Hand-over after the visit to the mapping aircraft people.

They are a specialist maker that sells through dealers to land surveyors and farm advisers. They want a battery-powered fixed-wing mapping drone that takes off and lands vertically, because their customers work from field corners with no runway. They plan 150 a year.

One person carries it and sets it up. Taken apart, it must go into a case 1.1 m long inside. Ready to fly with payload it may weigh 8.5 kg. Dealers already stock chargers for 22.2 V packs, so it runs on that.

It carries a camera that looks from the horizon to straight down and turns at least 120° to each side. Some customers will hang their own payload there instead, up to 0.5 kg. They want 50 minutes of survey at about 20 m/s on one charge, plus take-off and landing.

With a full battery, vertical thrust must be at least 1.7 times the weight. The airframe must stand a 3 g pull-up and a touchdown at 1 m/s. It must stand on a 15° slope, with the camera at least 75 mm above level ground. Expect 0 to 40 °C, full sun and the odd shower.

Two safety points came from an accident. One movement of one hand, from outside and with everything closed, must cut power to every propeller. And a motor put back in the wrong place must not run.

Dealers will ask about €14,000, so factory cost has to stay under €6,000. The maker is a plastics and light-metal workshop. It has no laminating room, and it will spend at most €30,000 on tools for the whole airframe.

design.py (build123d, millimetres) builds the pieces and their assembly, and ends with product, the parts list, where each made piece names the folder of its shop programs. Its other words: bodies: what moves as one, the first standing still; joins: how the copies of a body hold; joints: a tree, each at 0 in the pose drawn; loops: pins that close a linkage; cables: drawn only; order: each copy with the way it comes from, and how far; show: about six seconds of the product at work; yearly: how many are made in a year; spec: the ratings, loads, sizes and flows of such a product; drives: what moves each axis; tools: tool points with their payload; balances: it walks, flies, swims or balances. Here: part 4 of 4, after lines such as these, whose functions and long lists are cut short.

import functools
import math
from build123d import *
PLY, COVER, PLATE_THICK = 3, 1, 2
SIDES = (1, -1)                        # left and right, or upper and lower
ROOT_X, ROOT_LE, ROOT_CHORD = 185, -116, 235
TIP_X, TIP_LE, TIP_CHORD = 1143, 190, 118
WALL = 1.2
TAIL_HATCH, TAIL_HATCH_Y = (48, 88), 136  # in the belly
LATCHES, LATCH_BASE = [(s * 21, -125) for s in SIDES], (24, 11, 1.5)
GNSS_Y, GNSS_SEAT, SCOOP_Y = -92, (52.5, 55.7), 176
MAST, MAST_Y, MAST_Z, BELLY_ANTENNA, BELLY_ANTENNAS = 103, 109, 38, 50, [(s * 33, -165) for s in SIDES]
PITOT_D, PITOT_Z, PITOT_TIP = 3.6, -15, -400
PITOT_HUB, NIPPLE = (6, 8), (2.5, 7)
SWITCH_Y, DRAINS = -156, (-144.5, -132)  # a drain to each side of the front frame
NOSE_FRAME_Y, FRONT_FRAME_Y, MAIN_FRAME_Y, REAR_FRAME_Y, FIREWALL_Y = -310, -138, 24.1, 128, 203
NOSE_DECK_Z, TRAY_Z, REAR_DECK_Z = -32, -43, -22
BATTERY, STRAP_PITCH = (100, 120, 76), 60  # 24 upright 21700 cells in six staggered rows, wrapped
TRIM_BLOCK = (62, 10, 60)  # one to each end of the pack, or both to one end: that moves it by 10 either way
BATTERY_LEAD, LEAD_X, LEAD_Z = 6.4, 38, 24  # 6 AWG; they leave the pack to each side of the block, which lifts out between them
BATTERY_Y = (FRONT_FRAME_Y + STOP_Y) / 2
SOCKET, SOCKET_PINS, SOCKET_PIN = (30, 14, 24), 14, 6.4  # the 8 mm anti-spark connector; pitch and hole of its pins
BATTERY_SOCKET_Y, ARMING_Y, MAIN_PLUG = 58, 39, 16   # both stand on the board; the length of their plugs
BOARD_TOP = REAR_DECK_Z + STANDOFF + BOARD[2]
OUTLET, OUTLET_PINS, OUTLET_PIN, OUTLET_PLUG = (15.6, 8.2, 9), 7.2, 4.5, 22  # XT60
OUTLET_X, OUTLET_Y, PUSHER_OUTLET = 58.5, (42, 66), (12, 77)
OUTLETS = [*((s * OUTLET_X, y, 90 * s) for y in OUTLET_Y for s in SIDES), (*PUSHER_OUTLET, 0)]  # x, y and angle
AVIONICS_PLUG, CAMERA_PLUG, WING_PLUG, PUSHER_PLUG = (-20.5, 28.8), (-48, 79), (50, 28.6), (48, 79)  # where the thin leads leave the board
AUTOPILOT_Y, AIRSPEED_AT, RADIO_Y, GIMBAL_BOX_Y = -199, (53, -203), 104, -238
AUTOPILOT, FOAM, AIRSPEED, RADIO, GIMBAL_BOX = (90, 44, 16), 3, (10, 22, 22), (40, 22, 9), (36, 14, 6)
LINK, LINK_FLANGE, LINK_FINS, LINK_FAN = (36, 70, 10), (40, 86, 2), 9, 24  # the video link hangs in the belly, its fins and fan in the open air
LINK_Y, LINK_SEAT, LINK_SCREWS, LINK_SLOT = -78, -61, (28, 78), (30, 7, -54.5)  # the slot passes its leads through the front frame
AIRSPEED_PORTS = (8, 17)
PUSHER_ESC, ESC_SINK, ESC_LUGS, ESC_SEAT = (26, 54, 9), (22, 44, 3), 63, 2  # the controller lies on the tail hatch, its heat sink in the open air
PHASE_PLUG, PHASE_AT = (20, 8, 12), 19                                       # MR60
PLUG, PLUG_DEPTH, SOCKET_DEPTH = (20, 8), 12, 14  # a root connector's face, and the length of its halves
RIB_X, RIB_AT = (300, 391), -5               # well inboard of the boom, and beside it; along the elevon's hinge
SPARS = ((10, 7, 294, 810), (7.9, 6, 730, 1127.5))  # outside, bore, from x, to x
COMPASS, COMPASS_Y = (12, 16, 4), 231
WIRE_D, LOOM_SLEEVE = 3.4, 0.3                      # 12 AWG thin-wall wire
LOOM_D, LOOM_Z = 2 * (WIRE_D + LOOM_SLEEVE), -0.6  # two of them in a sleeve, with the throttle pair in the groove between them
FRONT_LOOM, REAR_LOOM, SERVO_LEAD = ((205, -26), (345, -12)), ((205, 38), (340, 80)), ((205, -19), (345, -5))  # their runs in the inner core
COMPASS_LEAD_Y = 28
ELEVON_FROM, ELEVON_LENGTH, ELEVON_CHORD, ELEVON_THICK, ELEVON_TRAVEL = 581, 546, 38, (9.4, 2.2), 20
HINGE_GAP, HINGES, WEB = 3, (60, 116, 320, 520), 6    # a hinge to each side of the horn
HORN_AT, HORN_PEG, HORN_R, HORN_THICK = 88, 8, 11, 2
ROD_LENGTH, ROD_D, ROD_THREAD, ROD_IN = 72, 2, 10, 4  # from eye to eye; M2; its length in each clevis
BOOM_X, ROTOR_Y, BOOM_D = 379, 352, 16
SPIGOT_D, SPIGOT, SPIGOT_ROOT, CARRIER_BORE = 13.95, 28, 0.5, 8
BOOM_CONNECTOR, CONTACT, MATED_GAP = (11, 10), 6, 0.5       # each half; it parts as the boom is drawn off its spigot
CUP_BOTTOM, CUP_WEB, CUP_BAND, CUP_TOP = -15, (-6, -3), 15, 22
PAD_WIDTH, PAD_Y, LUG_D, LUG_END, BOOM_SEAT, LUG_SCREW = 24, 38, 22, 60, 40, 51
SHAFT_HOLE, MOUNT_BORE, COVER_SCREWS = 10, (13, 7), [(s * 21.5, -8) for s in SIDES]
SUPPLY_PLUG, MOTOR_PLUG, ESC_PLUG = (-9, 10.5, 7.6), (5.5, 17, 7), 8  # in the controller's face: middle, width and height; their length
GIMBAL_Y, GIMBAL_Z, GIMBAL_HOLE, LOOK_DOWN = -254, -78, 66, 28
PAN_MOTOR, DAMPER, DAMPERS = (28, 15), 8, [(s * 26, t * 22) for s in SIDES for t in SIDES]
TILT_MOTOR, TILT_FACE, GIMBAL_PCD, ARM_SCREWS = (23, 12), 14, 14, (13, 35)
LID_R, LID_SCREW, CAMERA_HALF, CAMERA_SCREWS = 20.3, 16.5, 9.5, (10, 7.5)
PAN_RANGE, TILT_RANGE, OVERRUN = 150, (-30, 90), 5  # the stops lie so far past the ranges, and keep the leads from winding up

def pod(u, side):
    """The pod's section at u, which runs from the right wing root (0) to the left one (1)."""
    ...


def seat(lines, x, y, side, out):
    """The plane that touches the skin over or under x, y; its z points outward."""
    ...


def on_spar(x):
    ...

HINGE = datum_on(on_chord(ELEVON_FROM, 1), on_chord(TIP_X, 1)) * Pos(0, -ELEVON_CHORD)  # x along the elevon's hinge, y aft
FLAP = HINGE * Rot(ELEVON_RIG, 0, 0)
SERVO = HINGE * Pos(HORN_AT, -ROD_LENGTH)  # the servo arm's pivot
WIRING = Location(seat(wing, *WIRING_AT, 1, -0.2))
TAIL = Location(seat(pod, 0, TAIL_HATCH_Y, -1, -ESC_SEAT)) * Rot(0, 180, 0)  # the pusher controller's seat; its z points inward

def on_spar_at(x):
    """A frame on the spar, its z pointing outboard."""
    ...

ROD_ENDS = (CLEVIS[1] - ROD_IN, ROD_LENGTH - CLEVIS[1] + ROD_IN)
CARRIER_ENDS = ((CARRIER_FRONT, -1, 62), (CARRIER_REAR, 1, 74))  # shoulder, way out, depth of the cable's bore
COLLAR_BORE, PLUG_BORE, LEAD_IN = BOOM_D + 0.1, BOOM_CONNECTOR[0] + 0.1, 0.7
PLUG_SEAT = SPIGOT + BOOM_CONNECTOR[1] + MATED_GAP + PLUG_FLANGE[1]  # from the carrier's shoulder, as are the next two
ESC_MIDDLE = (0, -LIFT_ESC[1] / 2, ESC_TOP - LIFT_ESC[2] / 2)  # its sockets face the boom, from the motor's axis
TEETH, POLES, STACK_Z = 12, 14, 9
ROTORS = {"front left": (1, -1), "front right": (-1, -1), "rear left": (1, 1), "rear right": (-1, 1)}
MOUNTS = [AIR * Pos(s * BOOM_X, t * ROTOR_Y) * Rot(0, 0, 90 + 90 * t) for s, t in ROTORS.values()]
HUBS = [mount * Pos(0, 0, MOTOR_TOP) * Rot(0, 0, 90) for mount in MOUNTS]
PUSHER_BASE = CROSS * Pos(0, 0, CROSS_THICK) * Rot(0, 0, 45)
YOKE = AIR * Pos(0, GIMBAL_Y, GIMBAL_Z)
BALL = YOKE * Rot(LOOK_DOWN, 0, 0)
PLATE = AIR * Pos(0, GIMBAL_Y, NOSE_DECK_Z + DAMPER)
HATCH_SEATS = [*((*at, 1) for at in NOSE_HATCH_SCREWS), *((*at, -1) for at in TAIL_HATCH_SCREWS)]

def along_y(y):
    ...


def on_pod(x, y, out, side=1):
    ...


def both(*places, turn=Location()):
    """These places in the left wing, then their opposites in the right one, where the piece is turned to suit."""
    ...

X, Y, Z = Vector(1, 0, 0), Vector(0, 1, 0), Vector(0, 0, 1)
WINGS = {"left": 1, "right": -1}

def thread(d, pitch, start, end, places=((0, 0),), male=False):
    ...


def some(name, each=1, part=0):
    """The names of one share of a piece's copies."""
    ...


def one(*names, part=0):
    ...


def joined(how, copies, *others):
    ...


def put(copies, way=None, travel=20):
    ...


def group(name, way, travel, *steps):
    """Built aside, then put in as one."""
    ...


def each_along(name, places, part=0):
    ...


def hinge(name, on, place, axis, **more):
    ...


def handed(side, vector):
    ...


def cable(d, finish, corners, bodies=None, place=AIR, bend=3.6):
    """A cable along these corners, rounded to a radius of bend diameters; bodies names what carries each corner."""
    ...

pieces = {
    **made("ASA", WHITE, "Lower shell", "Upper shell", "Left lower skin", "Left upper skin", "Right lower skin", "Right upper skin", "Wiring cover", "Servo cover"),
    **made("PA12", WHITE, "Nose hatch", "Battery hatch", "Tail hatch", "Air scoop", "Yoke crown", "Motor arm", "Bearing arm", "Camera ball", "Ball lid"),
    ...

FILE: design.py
pieces["Motor mount"]["threads"] = [*thread(2, 0.4, *CUP_WEB, COVER_SCREWS), *thread(2.5, 0.45, -LUG_D / 2, -COLLAR_BORE / 2, [(0, LUG_SCREW)])]
pieces["Pushrod"]["threads"] = [{"male": True, "d": ROD_D, "pitch": 0.4, "from": [0, end, 0], "to": [0, end + way * ROD_THREAD, 0]} for end, way in zip(ROD_ENDS, SIDES)]

SHELLS = one("Lower shell", "Upper shell")
bodies = {
    "airframe": [],
    "pusher": one("Pusher rotor", "Pusher clip", "Pusher propeller", "Pusher washer", "Pusher nut"),
    "pan": [*one("Pan rotor", "Yoke crown", "Motor arm", "Bearing arm", "Tilt stator", "Tilt bearing inner ring"),
            *some("Crown screw", 2), *some("Crown insert", 4), *some("Arm screw", 4), *some("Tilt stator screw", 2)],
    "tilt": [*one("Tilt rotor", "Camera ball", "Ball lid", "Camera", "Window", "Tilt bearing outer ring"),
             *(copy for name in ("Tilt rotor screw", "Ball insert", "Lid screw", "Camera screw") for copy in some(name, 2))]}
# The ranges of pan, tilt and servos are their controllers'. Pan and tilt meet their stops just beyond.
joints = [hinge("pusher", "airframe", PUSHER_BASE, Y), hinge("pan", "airframe", YOKE, Z, range=[-PAN_RANGE, PAN_RANGE]),
          hinge("tilt", "pan", YOKE, X, range=[end - LOOK_DOWN for end in TILT_RANGE])]
drives = [{"joint": "pusher", "by": one("Pusher stator", "Pusher rotor"), "rated": 0.5, "peak": 0.9, "speed": 57000},
          {"joint": "pan", "by": one("Pan stator", "Pan rotor"), "rated": 0.04, "peak": 0.08, "speed": 120},
          {"joint": "tilt", "by": one("Tilt stator", "Tilt rotor"), "rated": 0.025, "peak": 0.05, "speed": 120}]
loops = []
joins = [
    *joined("glue", one("Front frame", "Main frame", "Rear frame", "Firewall", "Left pod rib", "Right pod rib", "Left seam strip", "Right seam strip"), *SHELLS),
    *joined("glue", one("Upper shell", "Nose frame", "Nose deck", "Front leg pad", "Rear leg pad", "Tail ledge", "Link frame"), "Lower shell-1"),
    *joined("glue", one("Nose ledge", "Battery ledge", "Air scoop"), "Upper shell-1"),
    *joined("glue", one("Front frame", "Main frame", "Battery stop"), "Battery tray-1"), *joined("rests", some("Trim block", 2), "Battery tray-1"),
    *joined("glue", one("Main frame", "Rear frame", "Rear leg pad"), "Rear deck-1"), *joined("glue", one("Main frame", "Leg plate"), "Rear leg pad-1"),
    *joined("solder", [*one("Power socket", "Arming socket"), *some("Outlet socket", len(OUTLETS))], "Power board-1"),
    *joined("glue", one("Front frame", "Front leg pad"), "Nose deck-1"),
    *joined("glue", one("Left pod rib", "Right pod rib", "Main frame"), "Pod sleeve-1"),
    *joined("glue", some("Magnet", 2), "Battery ledge-1"), *joined("glue", [*some("Magnet", 2, 1), *some("Latch base", 2)], "Battery hatch-1"),
    ["Magnet-1", "Magnet-3", "magnet"], ["Magnet-2", "Magnet-4", "magnet"],
    ["Pitot tube-1", "Nose frame-1", "glue"], ["Plate grommet-1", "Gimbal plate-1", "glue"],
    ["Arming handle-1", "Arming plug-1", "glue"], *joined("snap", some("Damper", 4), "Nose deck-1", "Gimbal plate-1"),
    ["Window-1", "Camera ball-1", "glue"], ["Tilt bearing outer ring-1", "Ball lid-1", "glue"],
    # These boxes sit on double-sided foam tape, and peel off to be changed
    ["Telemetry radio-1", "Rear deck-1", "glue"], *joined("glue", one("Autopilot pad", "Airspeed sensor"), "Nose deck-1"),
    ["Autopilot-1", "Autopilot pad-1", "glue"], ["Gimbal controller-1", "Gimbal plate-1", "glue"],
    # The plugs hold by their sprung contacts, and pull out by hand
    ["Battery plug-1", "Power socket-1", "press"], ["Arming plug-1", "Arming socket-1", "press"], ["Phase plug-1", "Pusher controller-1", "press"],
    *([*one("Outlet plug", "Outlet socket", part=k), "press"] for k in range(len(OUTLETS))),
    # The straps close by hook and loop
    *joined("tie", some("Battery strap", 2), "Battery-1", "Battery tray-1"),
    # Every insert is knurled, and is melted into a hole smaller than its knurl
    *joined("press", some("Hatch insert", 4), "Nose ledge-1"), *joined("press", some("Hatch insert", 4, 1), "Tail ledge-1"), *joined("press", some("Latch insert", 2), "Battery ledge-1"),
    *joined("press", some("Link insert", 4), "Link frame-1"), *joined("press", some("Leg insert", 2), "Front leg pad-1"), *joined("press", some("Firewall insert", 4), "Firewall-1"),
    *joined("press", some("Crown insert", 4), "Yoke crown-1"), *joined("press", some("Ball insert", 2), "Camera ball-1")]


def motor(name, part):
    """An outrunner comes as one unit, with its two bearings and the clip on its shaft."""
    return [*one(f"{name} stator", f"{name} winding", f"{name} rotor", f"{name} clip", part=part), *some(f"{name} bearing", 2, part)]


def by_hatch(name, *moves):
    """Lowered through a hatch, then slid to its place; the moves lead back out."""
    return {"put": one(name), "path": [*moves, [0, 0, 120]]}


NOSE_SEATS, TAIL_SEATS = ([on_pod(x, y, 0, side) for x, y, side in seats] for seats in (HATCH_SEATS[:4], HATCH_SEATS[4:]))
LOOK = Plane(BALL * along_y(0)).z_dir
order = [
    put(one("Lower shell")),
    *group("front pad", Z, 60, put(one("Front leg pad")), put(some("Leg insert", 2), -Z)),
    *group("rear pad", Z, 70, put(one("Rear leg pad")), put(one("Leg plate"), Z, 40)),
    *group("tail ledge", Z, 70, put(one("Tail ledge")), *each_along("Hatch insert", TAIL_SEATS, 1)),
    *group("link frame", Z, 70, put(one("Link frame")), put(some("Link insert", 4), -Z)),
    put(one("Safety switch"), -Z), put(one("Switch nut"), Z), put(one("Nose frame"), Z, 60),
    *group("frames", Z, 90, put(one("Battery tray")), put(one("Battery stop"), Z), put(one("Front frame"), -Y), put(one("Main frame"), Y),
           put(one("Rear deck"), Y), put(one("Rear frame"), Y), put(some("Standoff", 4), Z), put(some("Standoff nut", 4), -Z)),
    *group("nose", Z, 90, put(one("Nose deck")), put(some("Damper", 4), Z), put(some("Antenna socket", 3)[1:], -Z), put(some("Socket nut", 3)[1:], Z)),
    by_hatch("Pitot tube", [0, 95, 0]), *group("tail frame", Z, 70, put(one("Firewall")), put(some("Firewall insert", 4), Y)),
    put(one("Left pod rib", "Right pod rib", "Left seam strip", "Right seam strip"), Z, 30), put(one("Pod sleeve"), X, 380),
    *(put(one("Root socket", "Socket bezel", part=k), X if k < 2 else -X) for k in range(4)),
    *group("roof", Z, 90, put(one("Upper shell")),
           *group("nose ledge", -Z, 70, put(one("Nose ledge")), *each_along("Hatch insert", NOSE_SEATS)),
           *group("battery ledge", -Z, 70, put(one("Battery ledge")), *each_along("Latch insert", [on_pod(*at, 0) for at in LATCHES]),
                  put([*some("Magnet", 2), "Antenna socket-1"], Z), put(one("Socket nut"), -Z)),
           put(one("Air scoop"), Z)),
    # The pod is now bonded shut. Drives, board and radios unplug, and go in and come out by the hatches, the belly and the tail; all soldering is done on the bench.
    by_hatch("Telemetry radio", [0, 0, 10], [0, -45, 0]),
    *group("board", Z, 110, put(one("Power board")), put([*one("Power socket", "Arming socket"), *some("Outlet socket", len(OUTLETS))], Z)),
    put(some("Board screw", 4), Z, 90), put(some("Outlet plug", len(OUTLETS)), Z, 60),
    put(one("Video link"), -Z, 30), put(some("Link screw", 4), -Z),
    by_hatch("Airspeed sensor", [0, 0, 5], [-25, 0, 0]), put(one("Autopilot pad"), Z, 90), put(one("Autopilot"), Z, 90),
    *group("plate", Z, 80, put(one("Gimbal plate")), put(one("Gimbal controller", "Plate grommet", "Stop screw"), Z), put(one("Stop nut"), -Z)),
    *group("gimbal", -Z, 50, put(one("Pan stator", "Pan rotor")),
           *group("crown", -Z, 20, put(one("Yoke crown")), put(some("Crown insert", 2), X), put(some("Crown insert", 2, 1), -X)),
           put(some("Crown screw", 2), -Z),
           *group("ball", -Z, 30, put(one("Camera ball")), put(some("Ball insert", 2), -X), put(one("Window"), LOOK), put(one("Tilt stator", "Tilt rotor"), X),
                  put(some("Tilt rotor screw", 2), -X, 45),
                  *group("camera", -X, 40, put(one("Ball lid")), put(one("Camera"), X), put(some("Camera screw", 2), -X), put(one("Tilt bearing outer ring", "Tilt bearing inner ring"), -X)),
                  put(some("Lid screw", 2), -X), put(one("Motor arm"), X), put(some("Tilt stator screw", 2), X), put(one("Bearing arm"), -X)),
           put(some("Arm screw", 2), X), put(some("Arm screw", 2, 1), -X)),
    put(some("Pan stator screw", 2), Z, 80),
    *group("pusher drive", Y, 50, put(one("Cross mount")), put(motor("Pusher", 0), Y), put(some("Motor screw", 4, 4), -Y)), put(some("Cross screw", 4), Y, 80),
    *group("tail lid", -Z, 50, put(one("Tail hatch")), put(one("Pusher controller"), Plane(TAIL).z_dir),
           put([*some("Pusher controller screw", 2), *one("Phase plug")], Plane(TAIL).z_dir)), *each_along("Hatch screw", TAIL_SEATS, 1),
    put(one("Front legs", "Rear legs"), -Z, 80), put([*some("Leg screw", 2), *some("Rear leg screw", 2)], -Z, 30),
    # The battery goes in before the wings: its weight keeps the pod on its feet while only one of them is on.
    by_hatch("Trim block", [0, 30, 0]), by_hatch("Battery", [0, TRIM_BLOCK[1], 0]), put(["Trim block-2"], Z, 100), {"put": some("Battery strap", 2), "in_place": "tied"},
    put(one("Wing joiner"), X, 600)]

# Supply: the battery gives 22.2 V behind its 200 A fuse, by 6 AWG leads: 48 A in hover, 12 A in cruise, 188 A with all five motors at full thrust,
#   and 237 A for the moments of their peak torque.
# Drive rail, 22.2 V: only through the arming plug, which is pulled by its ring from above the pod and cuts all five motors; the rails below stay on.
#   Four lift controllers (12 A each in hover, 37 A at full thrust, 46 A peak), each behind a 50 A fuse, by XT60, 12 AWG loom, root connector, boom connector and supply plug.
#   The pusher's controller (40 A at full thrust, 53 A peak), behind a 60 A fuse, by XT60 and 12 AWG loom. Each drives its motor by three 12 AWG thin-wall phase leads and a plug.
# 6 V, 5 A from the board, fused, with a resetting fuse for each wing: its servo and its compass. Grey leads take it, the compass bus, and the throttle
#   and servo signals from the board's wing plugs to the root connectors.
# 5 V, 3 A from the board, fused: autopilot (avionics loom, with current and voltage sense), and from it satellite antenna, airspeed sensor, radio and safety switch.
# 12 V, 2 A from the board, fused: video link with its blower, and from it the gimbal controller, which drives pan and tilt motors, reads their encoders and feeds the camera.
PILOT_TOP, LINK_FRONT, LINK_LEADS = NOSE_DECK_Z + FOAM + AUTOPILOT[2] - 3, LINK_Y - LINK[1] / 2, LINK_SLOT[2]
LOOM_OUT, HOSE_D = BOARD_TOP + OUTLET[2] + OUTLET_PLUG - 4.5, 4  # the height at which a loom leaves its plug
PLUS, MINUS, SIGNAL = "red rubber", "black rubber", "grey rubber"
CORES = ((MINUS, -1), (PLUS, 0), (SIGNAL, 1))  # three wires side by side
on_tail = lambda *at: (TAIL * Pos(*at)).position
ports = [(AIRSPEED_AT[0], AIRSPEED_AT[1] - AIRSPEED[1] / 2 - NIPPLE[1], NOSE_DECK_Z + z) for z in AIRSPEED_PORTS]
cables = [
    # The bow in the battery's leads reaches the pack's forward place
    *(cable(BATTERY_LEAD, finish, [(s * LEAD_X, BATTERY_Y + BATTERY[1] / 2, LEAD_Z), (s * LEAD_X, 0, LEAD_Z), (s * 53, 24, 32),
                                   (s * 53, BATTERY_SOCKET_Y, 25), (s * SOCKET[0] / 2, BATTERY_SOCKET_Y, 20)], bend=3.2)
      for finish, s in zip((MINUS, PLUS), SIDES)),
    cable(LOOM_D, MINUS, [(PUSHER_OUTLET[0], PUSHER_OUTLET[1] + OUTLET[1] / 2, LOOM_OUT), (3, TAIL_HATCH_Y, LOOM_OUT), on_tail(3, 2, PUSHER_ESC[2])]),
    cable(2, SIGNAL, [(*PUSHER_PLUG, BOARD_TOP), (*PUSHER_PLUG, 0), (11, TAIL_HATCH_Y - 2, 0), on_tail(11, 0, PUSHER_ESC[2])]),
    # The arch in the pusher's leads lets the tail hatch be lowered to their plug
    *(cable(WIRE_D, MINUS, [*(on_tail(1.7 * x, PHASE_AT, PUSHER_ESC[2] + PHASE_PLUG[2] + up) for up in (0, 21)), (x, 178, 12), (x, 186, -19), (x, FIREWALL_Y + 8, -19)])
      for x in (-WIRE_D - 0.1, 0, WIRE_D + 0.1)),
    cable(4, SIGNAL, [(*AVIONICS_PLUG, BOARD_TOP), (*AVIONICS_PLUG, 13), (-53.5, 8, 16), (-53.5, -40, 30), (-53.5, -130, 30), (-37, AUTOPILOT_Y + 9, 16), (-37, AUTOPILOT_Y + 9, PILOT_TOP)]),
    # The loops in the video link's four leads let it be lowered to their plugs
    cable(2.5, PLUS, [(*CAMERA_PLUG, BOARD_TOP), (*CAMERA_PLUG, 18), (-59, 62, 21), (-59, 30, 22.5), (-58, -100, 22.5),
                      (-54, -100, -20), (-54, BATTERY_Y, -20), (-54, BATTERY_Y, -51.5), (-LINK[0] / 2, BATTERY_Y, LINK_LEADS)]),
    cable(2, SIGNAL, [(-15, RADIO_Y, REAR_DECK_Z + RADIO[2]), (-15, RADIO_Y, 25), (-60, 72, 25), (-62, 40, 26), (-62, -150, 25), (-27, AUTOPILOT_Y + 9, 26), (-27, AUTOPILOT_Y + 9, PILOT_TOP)]),
    cable(2, SIGNAL, [(0, GNSS_Y, GNSS_SEAT[1] - 9), (0, GNSS_Y, 38), (0, 0, 38), (20, 0, 38), (20, -150, 38),  # its loop lets the hatch be laid aside
                      (27, AUTOPILOT_Y + 9, 18), (27, AUTOPILOT_Y + 9, PILOT_TOP)]),
    cable(1.5, SIGNAL, [seat(pod, 0, SWITCH_Y, -1, WALL - 10).origin, (0, SWITCH_Y, -45), (0, -166, -38), (0, -166, -20), (0, AUTOPILOT_Y + AUTOPILOT[1] / 2, -20)]),
    cable(1.5, SIGNAL, [(*AIRSPEED_AT, NOSE_DECK_Z + AIRSPEED[2]), (*AIRSPEED_AT, -2), (37, AUTOPILOT_Y - 9, -2), (37, AUTOPILOT_Y - 9, PILOT_TOP)]),
    cable(HOSE_D, "white rubber", [(0, NOSE_FRAME_Y + PITOT_HUB[1] + NIPPLE[1], PITOT_Z), (0, -285, PITOT_Z), Vector(ports[1]) - Y * 18, ports[1]]),  # hose for total pressure
    cable(HOSE_D, "white rubber", [*((PITOT_HUB[0] / 2 + NIPPLE[1] + run, NOSE_FRAME_Y + PITOT_HUB[1] / 2, PITOT_Z) for run in (0, 14)), Vector(ports[0]) - Y * 18, ports[0]]),  # and for static
    cable(1.8, MINUS, [(0, MAST_Y, MAST_Z - 9), (0, MAST_Y, REAR_DECK_Z + RADIO[2])]),
    *(cable(1.5, MINUS, [(x, y, NOSE_DECK_Z + 6), (x, y, 0), (0.4 * x, y, 0), (0.4 * x, y, LINK_LEADS), (0.2 * x, LINK_FRONT, LINK_LEADS)]) for x, y in BELLY_ANTENNAS),
    cable(2.5, SIGNAL, [(3, LINK_FRONT, LINK_LEADS), (8, -167, LINK_LEADS), (8, -167, 22), (12, GIMBAL_BOX_Y, 22), (12, GIMBAL_BOX_Y, NOSE_DECK_Z + DAMPER + PLATE_THICK + GIMBAL_BOX[2])]),
    *(cable(0.9, finish, [(x - 10, GIMBAL_BOX_Y + GIMBAL_BOX[1] / 2, -19), (x - 10, AUTOPILOT_Y - AUTOPILOT[1] / 2, -19)]) for finish, x in CORES),
    *(cable(0.9, finish, [(13 + y, 9, 6), (13 + y, y, 6), (22, y, 6), (22, y, -2.4), (PAN_MOTOR[0] / 2, y, -2.4)], place=PLATE) for finish, y in CORES),
    *(cable(0.9, finish, [(0.8 + y, 9, 60), (0.8, y, 60), (0.8, y, 33.5), (23.8, y, 33.5), (23.8, y, TILT_MOTOR[0] / 2)], ["airframe"] * 2 + ["pan"] * 3, YOKE) for finish, y in CORES),
    *(cable(0.9, finish, [(-2 - y, 9, 60), (-0.8, y, 60), (-0.8, y, 33.5), (-25.5, y, 33.5), (-25.5, y, 0), (-CAMERA_HALF, y, 0)], ["airframe"] * 2 + ["pan"] * 3 + ["tilt"], YOKE)
      for finish, y in CORES)]

for k, (wing_name, s) in enumerate(WINGS.items()):
    Side, out = wing_name.title(), X * s
    span, aft, up, flap_aft, flap_up = (handed(s, way) for way in (Plane(HINGE).x_dir, Plane(HINGE).y_dir, Plane(HINGE).z_dir, Plane(FLAP).y_dir, Plane(FLAP).z_dir))
    spar_way, cover_way = handed(s, Plane(on_spar_at(BOOM_X)).z_dir), handed(s, Plane(WIRING).z_dir)
    lower, upper, root_rib_copy, tip_rib, winglet, wiring_frame, servo_frame, pod_rib, *cores = one(*(f"{Side} {name}" for name in (
        "lower skin", "upper skin", "root rib", "tip rib", "winglet", "wiring frame", "servo frame", "pod rib", "inner core", "outer core")))
    forks, eyes = (some(name, len(HINGES), k) for name in ("Hinge fork", "Hinge eye"))
    own = functools.partial(one, part=k)
    arm, rod, elevon_name = (f"{wing_name} {name}" for name in ("servo", "pushrod", "elevon"))
    bodies |= {arm: own("Servo arm"), rod: [*own("Pushrod"), *(copy for name in ("Clevis", "Clevis pin", "Clevis nut") for copy in some(name, 2, k))], elevon_name: [*own("Elevon", "Horn"), *eyes]}
    joints += [hinge(arm, "airframe", both(SERVO)[k], span * s, range=[-ELEVON_TRAVEL, ELEVON_TRAVEL]),
               hinge(rod, arm, both(SERVO * Pos(0, 0, -HORN_R))[k], span * s), hinge(elevon_name, "airframe", both(HINGE)[k], span * s)]
    loops.append({"between": [rod, elevon_name], "at": list(both(HINGE * Pos(HORN_AT, 0, -HORN_R))[k].position), "axis": list(span * s)})
    drives.append({"joint": arm, "by": own("Servo case", "Servo arm"), "rated": 0.5, "peak": 0.8, "speed": 400})
    joins += [
        *joined("glue", [root_rib_copy, tip_rib, *cores, *own("Inner rib", "Boom rib", "Elevon rib", "Rear web", "Boom carrier")], lower, upper),
        *joined("glue", [upper, servo_frame], lower), [wiring_frame, upper, "glue"],
        *joined("glue", own("Boom carrier", "Inner rib", "Boom rib", "Outer spar"), *own("Inner spar")),
        *joined("glue", [root_rib_copy, *own("Inner rib", "Boom carrier")], *own("Wing sleeve")), *joined("glue", own("Compass"), tip_rib),
        *joined("glue", [*some("Incidence pin", 2, k), *some("Root plug", 2, k)], root_rib_copy), *joined("glue", some("Socket bezel", 2, k), pod_rib),
        *joined("glue", some(f"{Side} boom socket", 2), *own("Boom carrier")),
        *joined("press", own("Tongue insert"), root_rib_copy), *joined("press", some("Winglet insert", 2, k), tip_rib), *joined("press", own("Knob insert"), winglet),
        *joined("glue", own("Winglet plug"), winglet), *joined("glue", forks, *own("Rear web")), *joined("glue", [*own("Horn"), *eyes], *own("Elevon"))]
    # The carrier, in its fairing, sets sleeve and spar; the cores set the ribs and frames. The looms are laid before the cores go on.
    order += [*group(
        f"{wing_name} wing", out, 230, put([lower]),
        *group(f"{wing_name} skeleton", Z, 30, put(own("Boom carrier")), *(put([copy], Y * t) for copy, t in zip(some(f"{Side} boom socket", 2), (-1, 1))),
               put(own("Inner spar"), spar_way, 120), put(own("Inner rib"), -spar_way), put(own("Boom rib"), spar_way, 460),
               put(own("Elevon rib"), spar_way, 260), put(own("Outer spar"), spar_way, 100),
               *group(f"{wing_name} tip", spar_way, 30, put([tip_rib]), put(some("Winglet insert", 2, k), out)), put(own("Wing sleeve"), -out, 220),
               *group(f"{wing_name} root", -out, 30, put([root_rib_copy]), put(own("Tongue insert"), Z), put([*some("Incidence pin", 2, k), *some("Root plug", 2, k)], -out, 30))),
        put([*own("Rear web"), servo_frame], Z, 30), put(cores, Z, 30),
        *group(f"{wing_name} top", Z, 30, put([upper]), put([wiring_frame], -Z)),
        *group(f"{wing_name} flap", aft, 50, put(own("Elevon")), put(own("Horn"), -flap_up), put([*forks, *eyes], -flap_aft)),
        put(own("Servo case", "Servo arm"), -up), put(some("Servo screw", 2, k), -up), put(own("Servo cover"), -up), put(some("Servo cover screw", 4, k), -up),
        *group(f"{wing_name} linkage", -up, 20, put(own("Pushrod")),
               *(put([copy], aft * -way) for name in ("Clevis nut", "Clevis") for copy, way in zip(some(name, 2, k), SIDES))),
        put(some("Clevis pin", 2, k), span * s, 8), put(own("Wiring cover"), cover_way), put(some("Wiring cover screw", 4, k), cover_way),
        put(own("Compass"), out), *group(f"{wing_name} fin", out, 20, put([winglet]), put(own("Knob insert", "Winglet plug"), -out)),
        put(some("Winglet screw", 2, k), out), put(own("Winglet knob"), -out)), put(own("Wing screw"), Z)]
    across = lambda *corners: [handed(s, Vector(corner)) for corner in corners]
    in_pod, in_wing, (front_out, rear_out) = ROOT_X - SOCKET_DEPTH, ROOT_X + PLUG_DEPTH, OUTLET_Y
    cables += [
        cable(LOOM_D, MINUS, across((OUTLET_X, front_out - OUTLET[0] / 2, LOOM_OUT), (OUTLET_X, FRONT_LOOM[0][1], LOOM_OUT), (115, FRONT_LOOM[0][1], 0), (in_pod, FRONT_LOOM[0][1], 0))),
        cable(LOOM_D, MINUS, across((OUTLET_X + OUTLET[1] / 2, rear_out, LOOM_OUT), (75, rear_out, LOOM_OUT - 1), (106, REAR_LOOM[0][1], 1), (in_pod, REAR_LOOM[0][1], 0))),
        cable(3, SIGNAL, across((WING_PLUG[0] - 2, WING_PLUG[1], BOARD_TOP), (WING_PLUG[0] - 2, WING_PLUG[1], 19), (70, 0, 19), (112, SERVO_LEAD[0][1], 0), (in_pod, SERVO_LEAD[0][1], 0))),
        cable(2, SIGNAL, across((WING_PLUG[0] + 3, WING_PLUG[1], BOARD_TOP), (WING_PLUG[0] + 3, WING_PLUG[1], 0), (in_pod, COMPASS_LEAD_Y, 0))),
        *(cable(LOOM_D, MINUS, across((in_wing, run[0][1], LOOM_Z), *((*at, LOOM_Z) for at in run), (BOOM_X, run[1][1], 0), (BOOM_X, shoulder + way * SPIGOT, 0)))
          for run, (shoulder, way, _) in zip((FRONT_LOOM, REAR_LOOM), CARRIER_ENDS)),
        cable(1.5, SIGNAL, across((in_wing, COMPASS_LEAD_Y, 0), on_spar(SPARS[0][2] - 7), on_spar(TIP_X - COMPASS[0] - 0.8))),
        *(cable(1, finish, across((in_wing, SERVO_LEAD[0][1] + y, 0), *((at[0], at[1] + y, 0) for at in SERVO_LEAD), (RIB_X[1] + 7, SERVO_LEAD[1][1] + y, 0),
                                  *((SERVO * Pos(x, y - 9, -2)).position for x in (-58, -30)))) for finish, y in CORES)]

PROPELLERS = ["Clockwise propeller-1", "Anticlockwise propeller-1", "Anticlockwise propeller-2", "Clockwise propeller-2"]
for k, (corner_name, (s, t)) in enumerate(ROTORS.items()):
    own, name, boom_copy = functools.partial(one, part=k), f"{corner_name} rotor", f"{'Rear' if t > 0 else 'Front'} boom-{k % 2 + 1}"
    bodies[name] = [PROPELLERS[k], *own("Lift rotor", "Lift clip", "Propeller cap"), *some("Propeller screw", 2, k)]
    joints.append(hinge(name, "airframe", HUBS[k], Z * (s * t)))
    drives.append({"joint": name, "by": own("Lift stator", "Lift rotor"), "rated": 0.4, "peak": 0.9, "speed": 48000})
    key_pin, inboard = f"{'Rear' if t > 0 else 'Front'} key pin-{k % 2 + 1}", X * -s
    joins += [*joined("glue", own("Motor mount", "Boom collar"), boom_copy), [key_pin, *own("Boom collar"), "press"], [*own("Boom collar"), f"Boom carrier-{k % 2 + 1}", "clamp"],
              [*own("Mount grommet", "Motor mount"), "glue"], [*own("Controller pad", "Lift controller"), "glue"],
              *joined("press", own("Supply plug", "Motor plug"), *own("Lift controller"))]
    # Mount and collar are bonded on a jig that sets the motor square to the key pin. The loom comes with both its plugs: the small one is fed down the boom from the root.
    # Both plugs hang out of the open cup on their leads; the controller is plugged on there, and swings in. Unplugged, it bares the motor's screws.
    order += [*group(f"{corner_name} boom", Y * t, 70, put(own("Motor mount")), put(own("Mount grommet"), Y * -t, 30), put([boom_copy], Y * -t, 30), put(own("Mount screw"), -Z),
                     *group(f"{corner_name} collar", Y * -t, 40, put(own("Boom collar")), put([key_pin], inboard), put(some("Collar nut", 2, k), -Z), put(some("Collar screw", 2, k), Z)),
                     put(one(f"{'Left' if s > 0 else 'Right'} boom plug", part=k // 2), Y * -t, 60), put(own("Plug screw"), inboard), put(motor("Lift", k), Z, 40), put(some("Motor screw", 4, k), -Z),
                     *group(f"{corner_name} controller", -Z, 20, put(own("Lift controller")), put(own("Controller pad"), Z), put(own("Supply plug", "Motor plug"), Y * -t)),
                     put(own("Controller cover"), -Z), put(some("Controller cover screw", 2, k), -Z)),
              put([PROPELLERS[k]], Z), put(own("Propeller cap"), Z), put(some("Propeller screw", 2, k), Z)]
    under, plug_back = ESC_MIDDLE[2], ROTOR_Y - abs(CARRIER_ENDS[t > 0][0]) - PLUG_SEAT - BOOM_CONNECTOR[1]
    cables += [cable(LOOM_D, MINUS, [(0, plug_back, 0), (0, 33.5, 0), (SUPPLY_PLUG[0], 18.5, under), (SUPPLY_PLUG[0], ESC_PLUG, under)], place=MOUNTS[k], bend=3.2),
               *(cable(WIRE_D, MINUS, [(x, ESC_PLUG, under), (x, 19, under), (x - 1, 19, CUP_WEB[1] + STACK_Z - 1.7)], place=MOUNTS[k], bend=3.2)
                 for x in (MOTOR_PLUG[0] + way * (WIRE_D + 0.1) for way in (-1, 0, 1)))]

order += [
    put(one("Pusher propeller"), Y, 30), put(one("Pusher washer"), Y), put(one("Pusher nut"), Y), put(one("Battery plug"), Z, 60),
    put(one("Nose hatch"), Z, 40), *each_along("Hatch screw", NOSE_SEATS),
    *group("lid", Z, 40, put(one("Battery hatch")), put(some("Magnet", 2, 1), -Z), put([*one("Satellite antenna"), *some("Latch base", 2)], Z), put(one("Antenna nut"), -Z)),
    *each_along("Hatch latch", [on_pod(*at, 0) for at in LATCHES]), put(one("Mast antenna"), Z), put(some("Video antenna", 2), -Z, 40),
    *group("arming key", Z, 60, put(one("Arming plug")), put(one("Arming handle"), Z, 30))]  # last of all, with every hatch shut and the safety switch already pressed

hover = lambda turns: {f"{name} rotor": 360 * turns for name in ROTORS}
product = {
    "name": "Tailless VTOL mapping aircraft", "yearly": 150,
    "pieces": pieces, "bodies": bodies, "joins": joins, "joints": joints, "loops": loops, "drives": drives, "cables": cables, "order": order,
    "tools": [{"on": "Gimbal plate-1", "at": list(YOKE.position), "payload_kg": 0.5}],  # what may hang from the damped plate, in place of this camera ball
    "balances": True,
    "show": [
        {"move": hover(3), "seconds": 1.2, "steady": True},
        {"move": {**hover(5), "pusher": 720, "left servo": -ELEVON_TRAVEL, "right servo": -ELEVON_TRAVEL, "tilt": -LOOK_DOWN}, "seconds": 1.2, "steady": True},
        {"move": {"pusher": 1800, "left servo": ELEVON_TRAVEL, "pan": 120, "tilt": 20}, "seconds": 1.3, "steady": True},
        {"move": {"pusher": 2880, "left servo": -ELEVON_TRAVEL, "right servo": ELEVON_TRAVEL, "pan": -35, "tilt": TILT_RANGE[1] - LOOK_DOWN}, "seconds": 1.4, "steady": True},
        {"move": {**hover(8), "pusher": 3240, "left servo": 0, "right servo": 0, "pan": 0, "tilt": 0}, "seconds": 1.2, "steady": True}],
    "spec": {"grams": 7000, "volts": 22.2, "size": [2300, None, None],
             "loads": [{"on": copy, "newtons": 37, "way": [0, 0, 1], "at": list(mount.position)} for copy, mount in zip(some("Motor mount", 4), MOUNTS)]}}
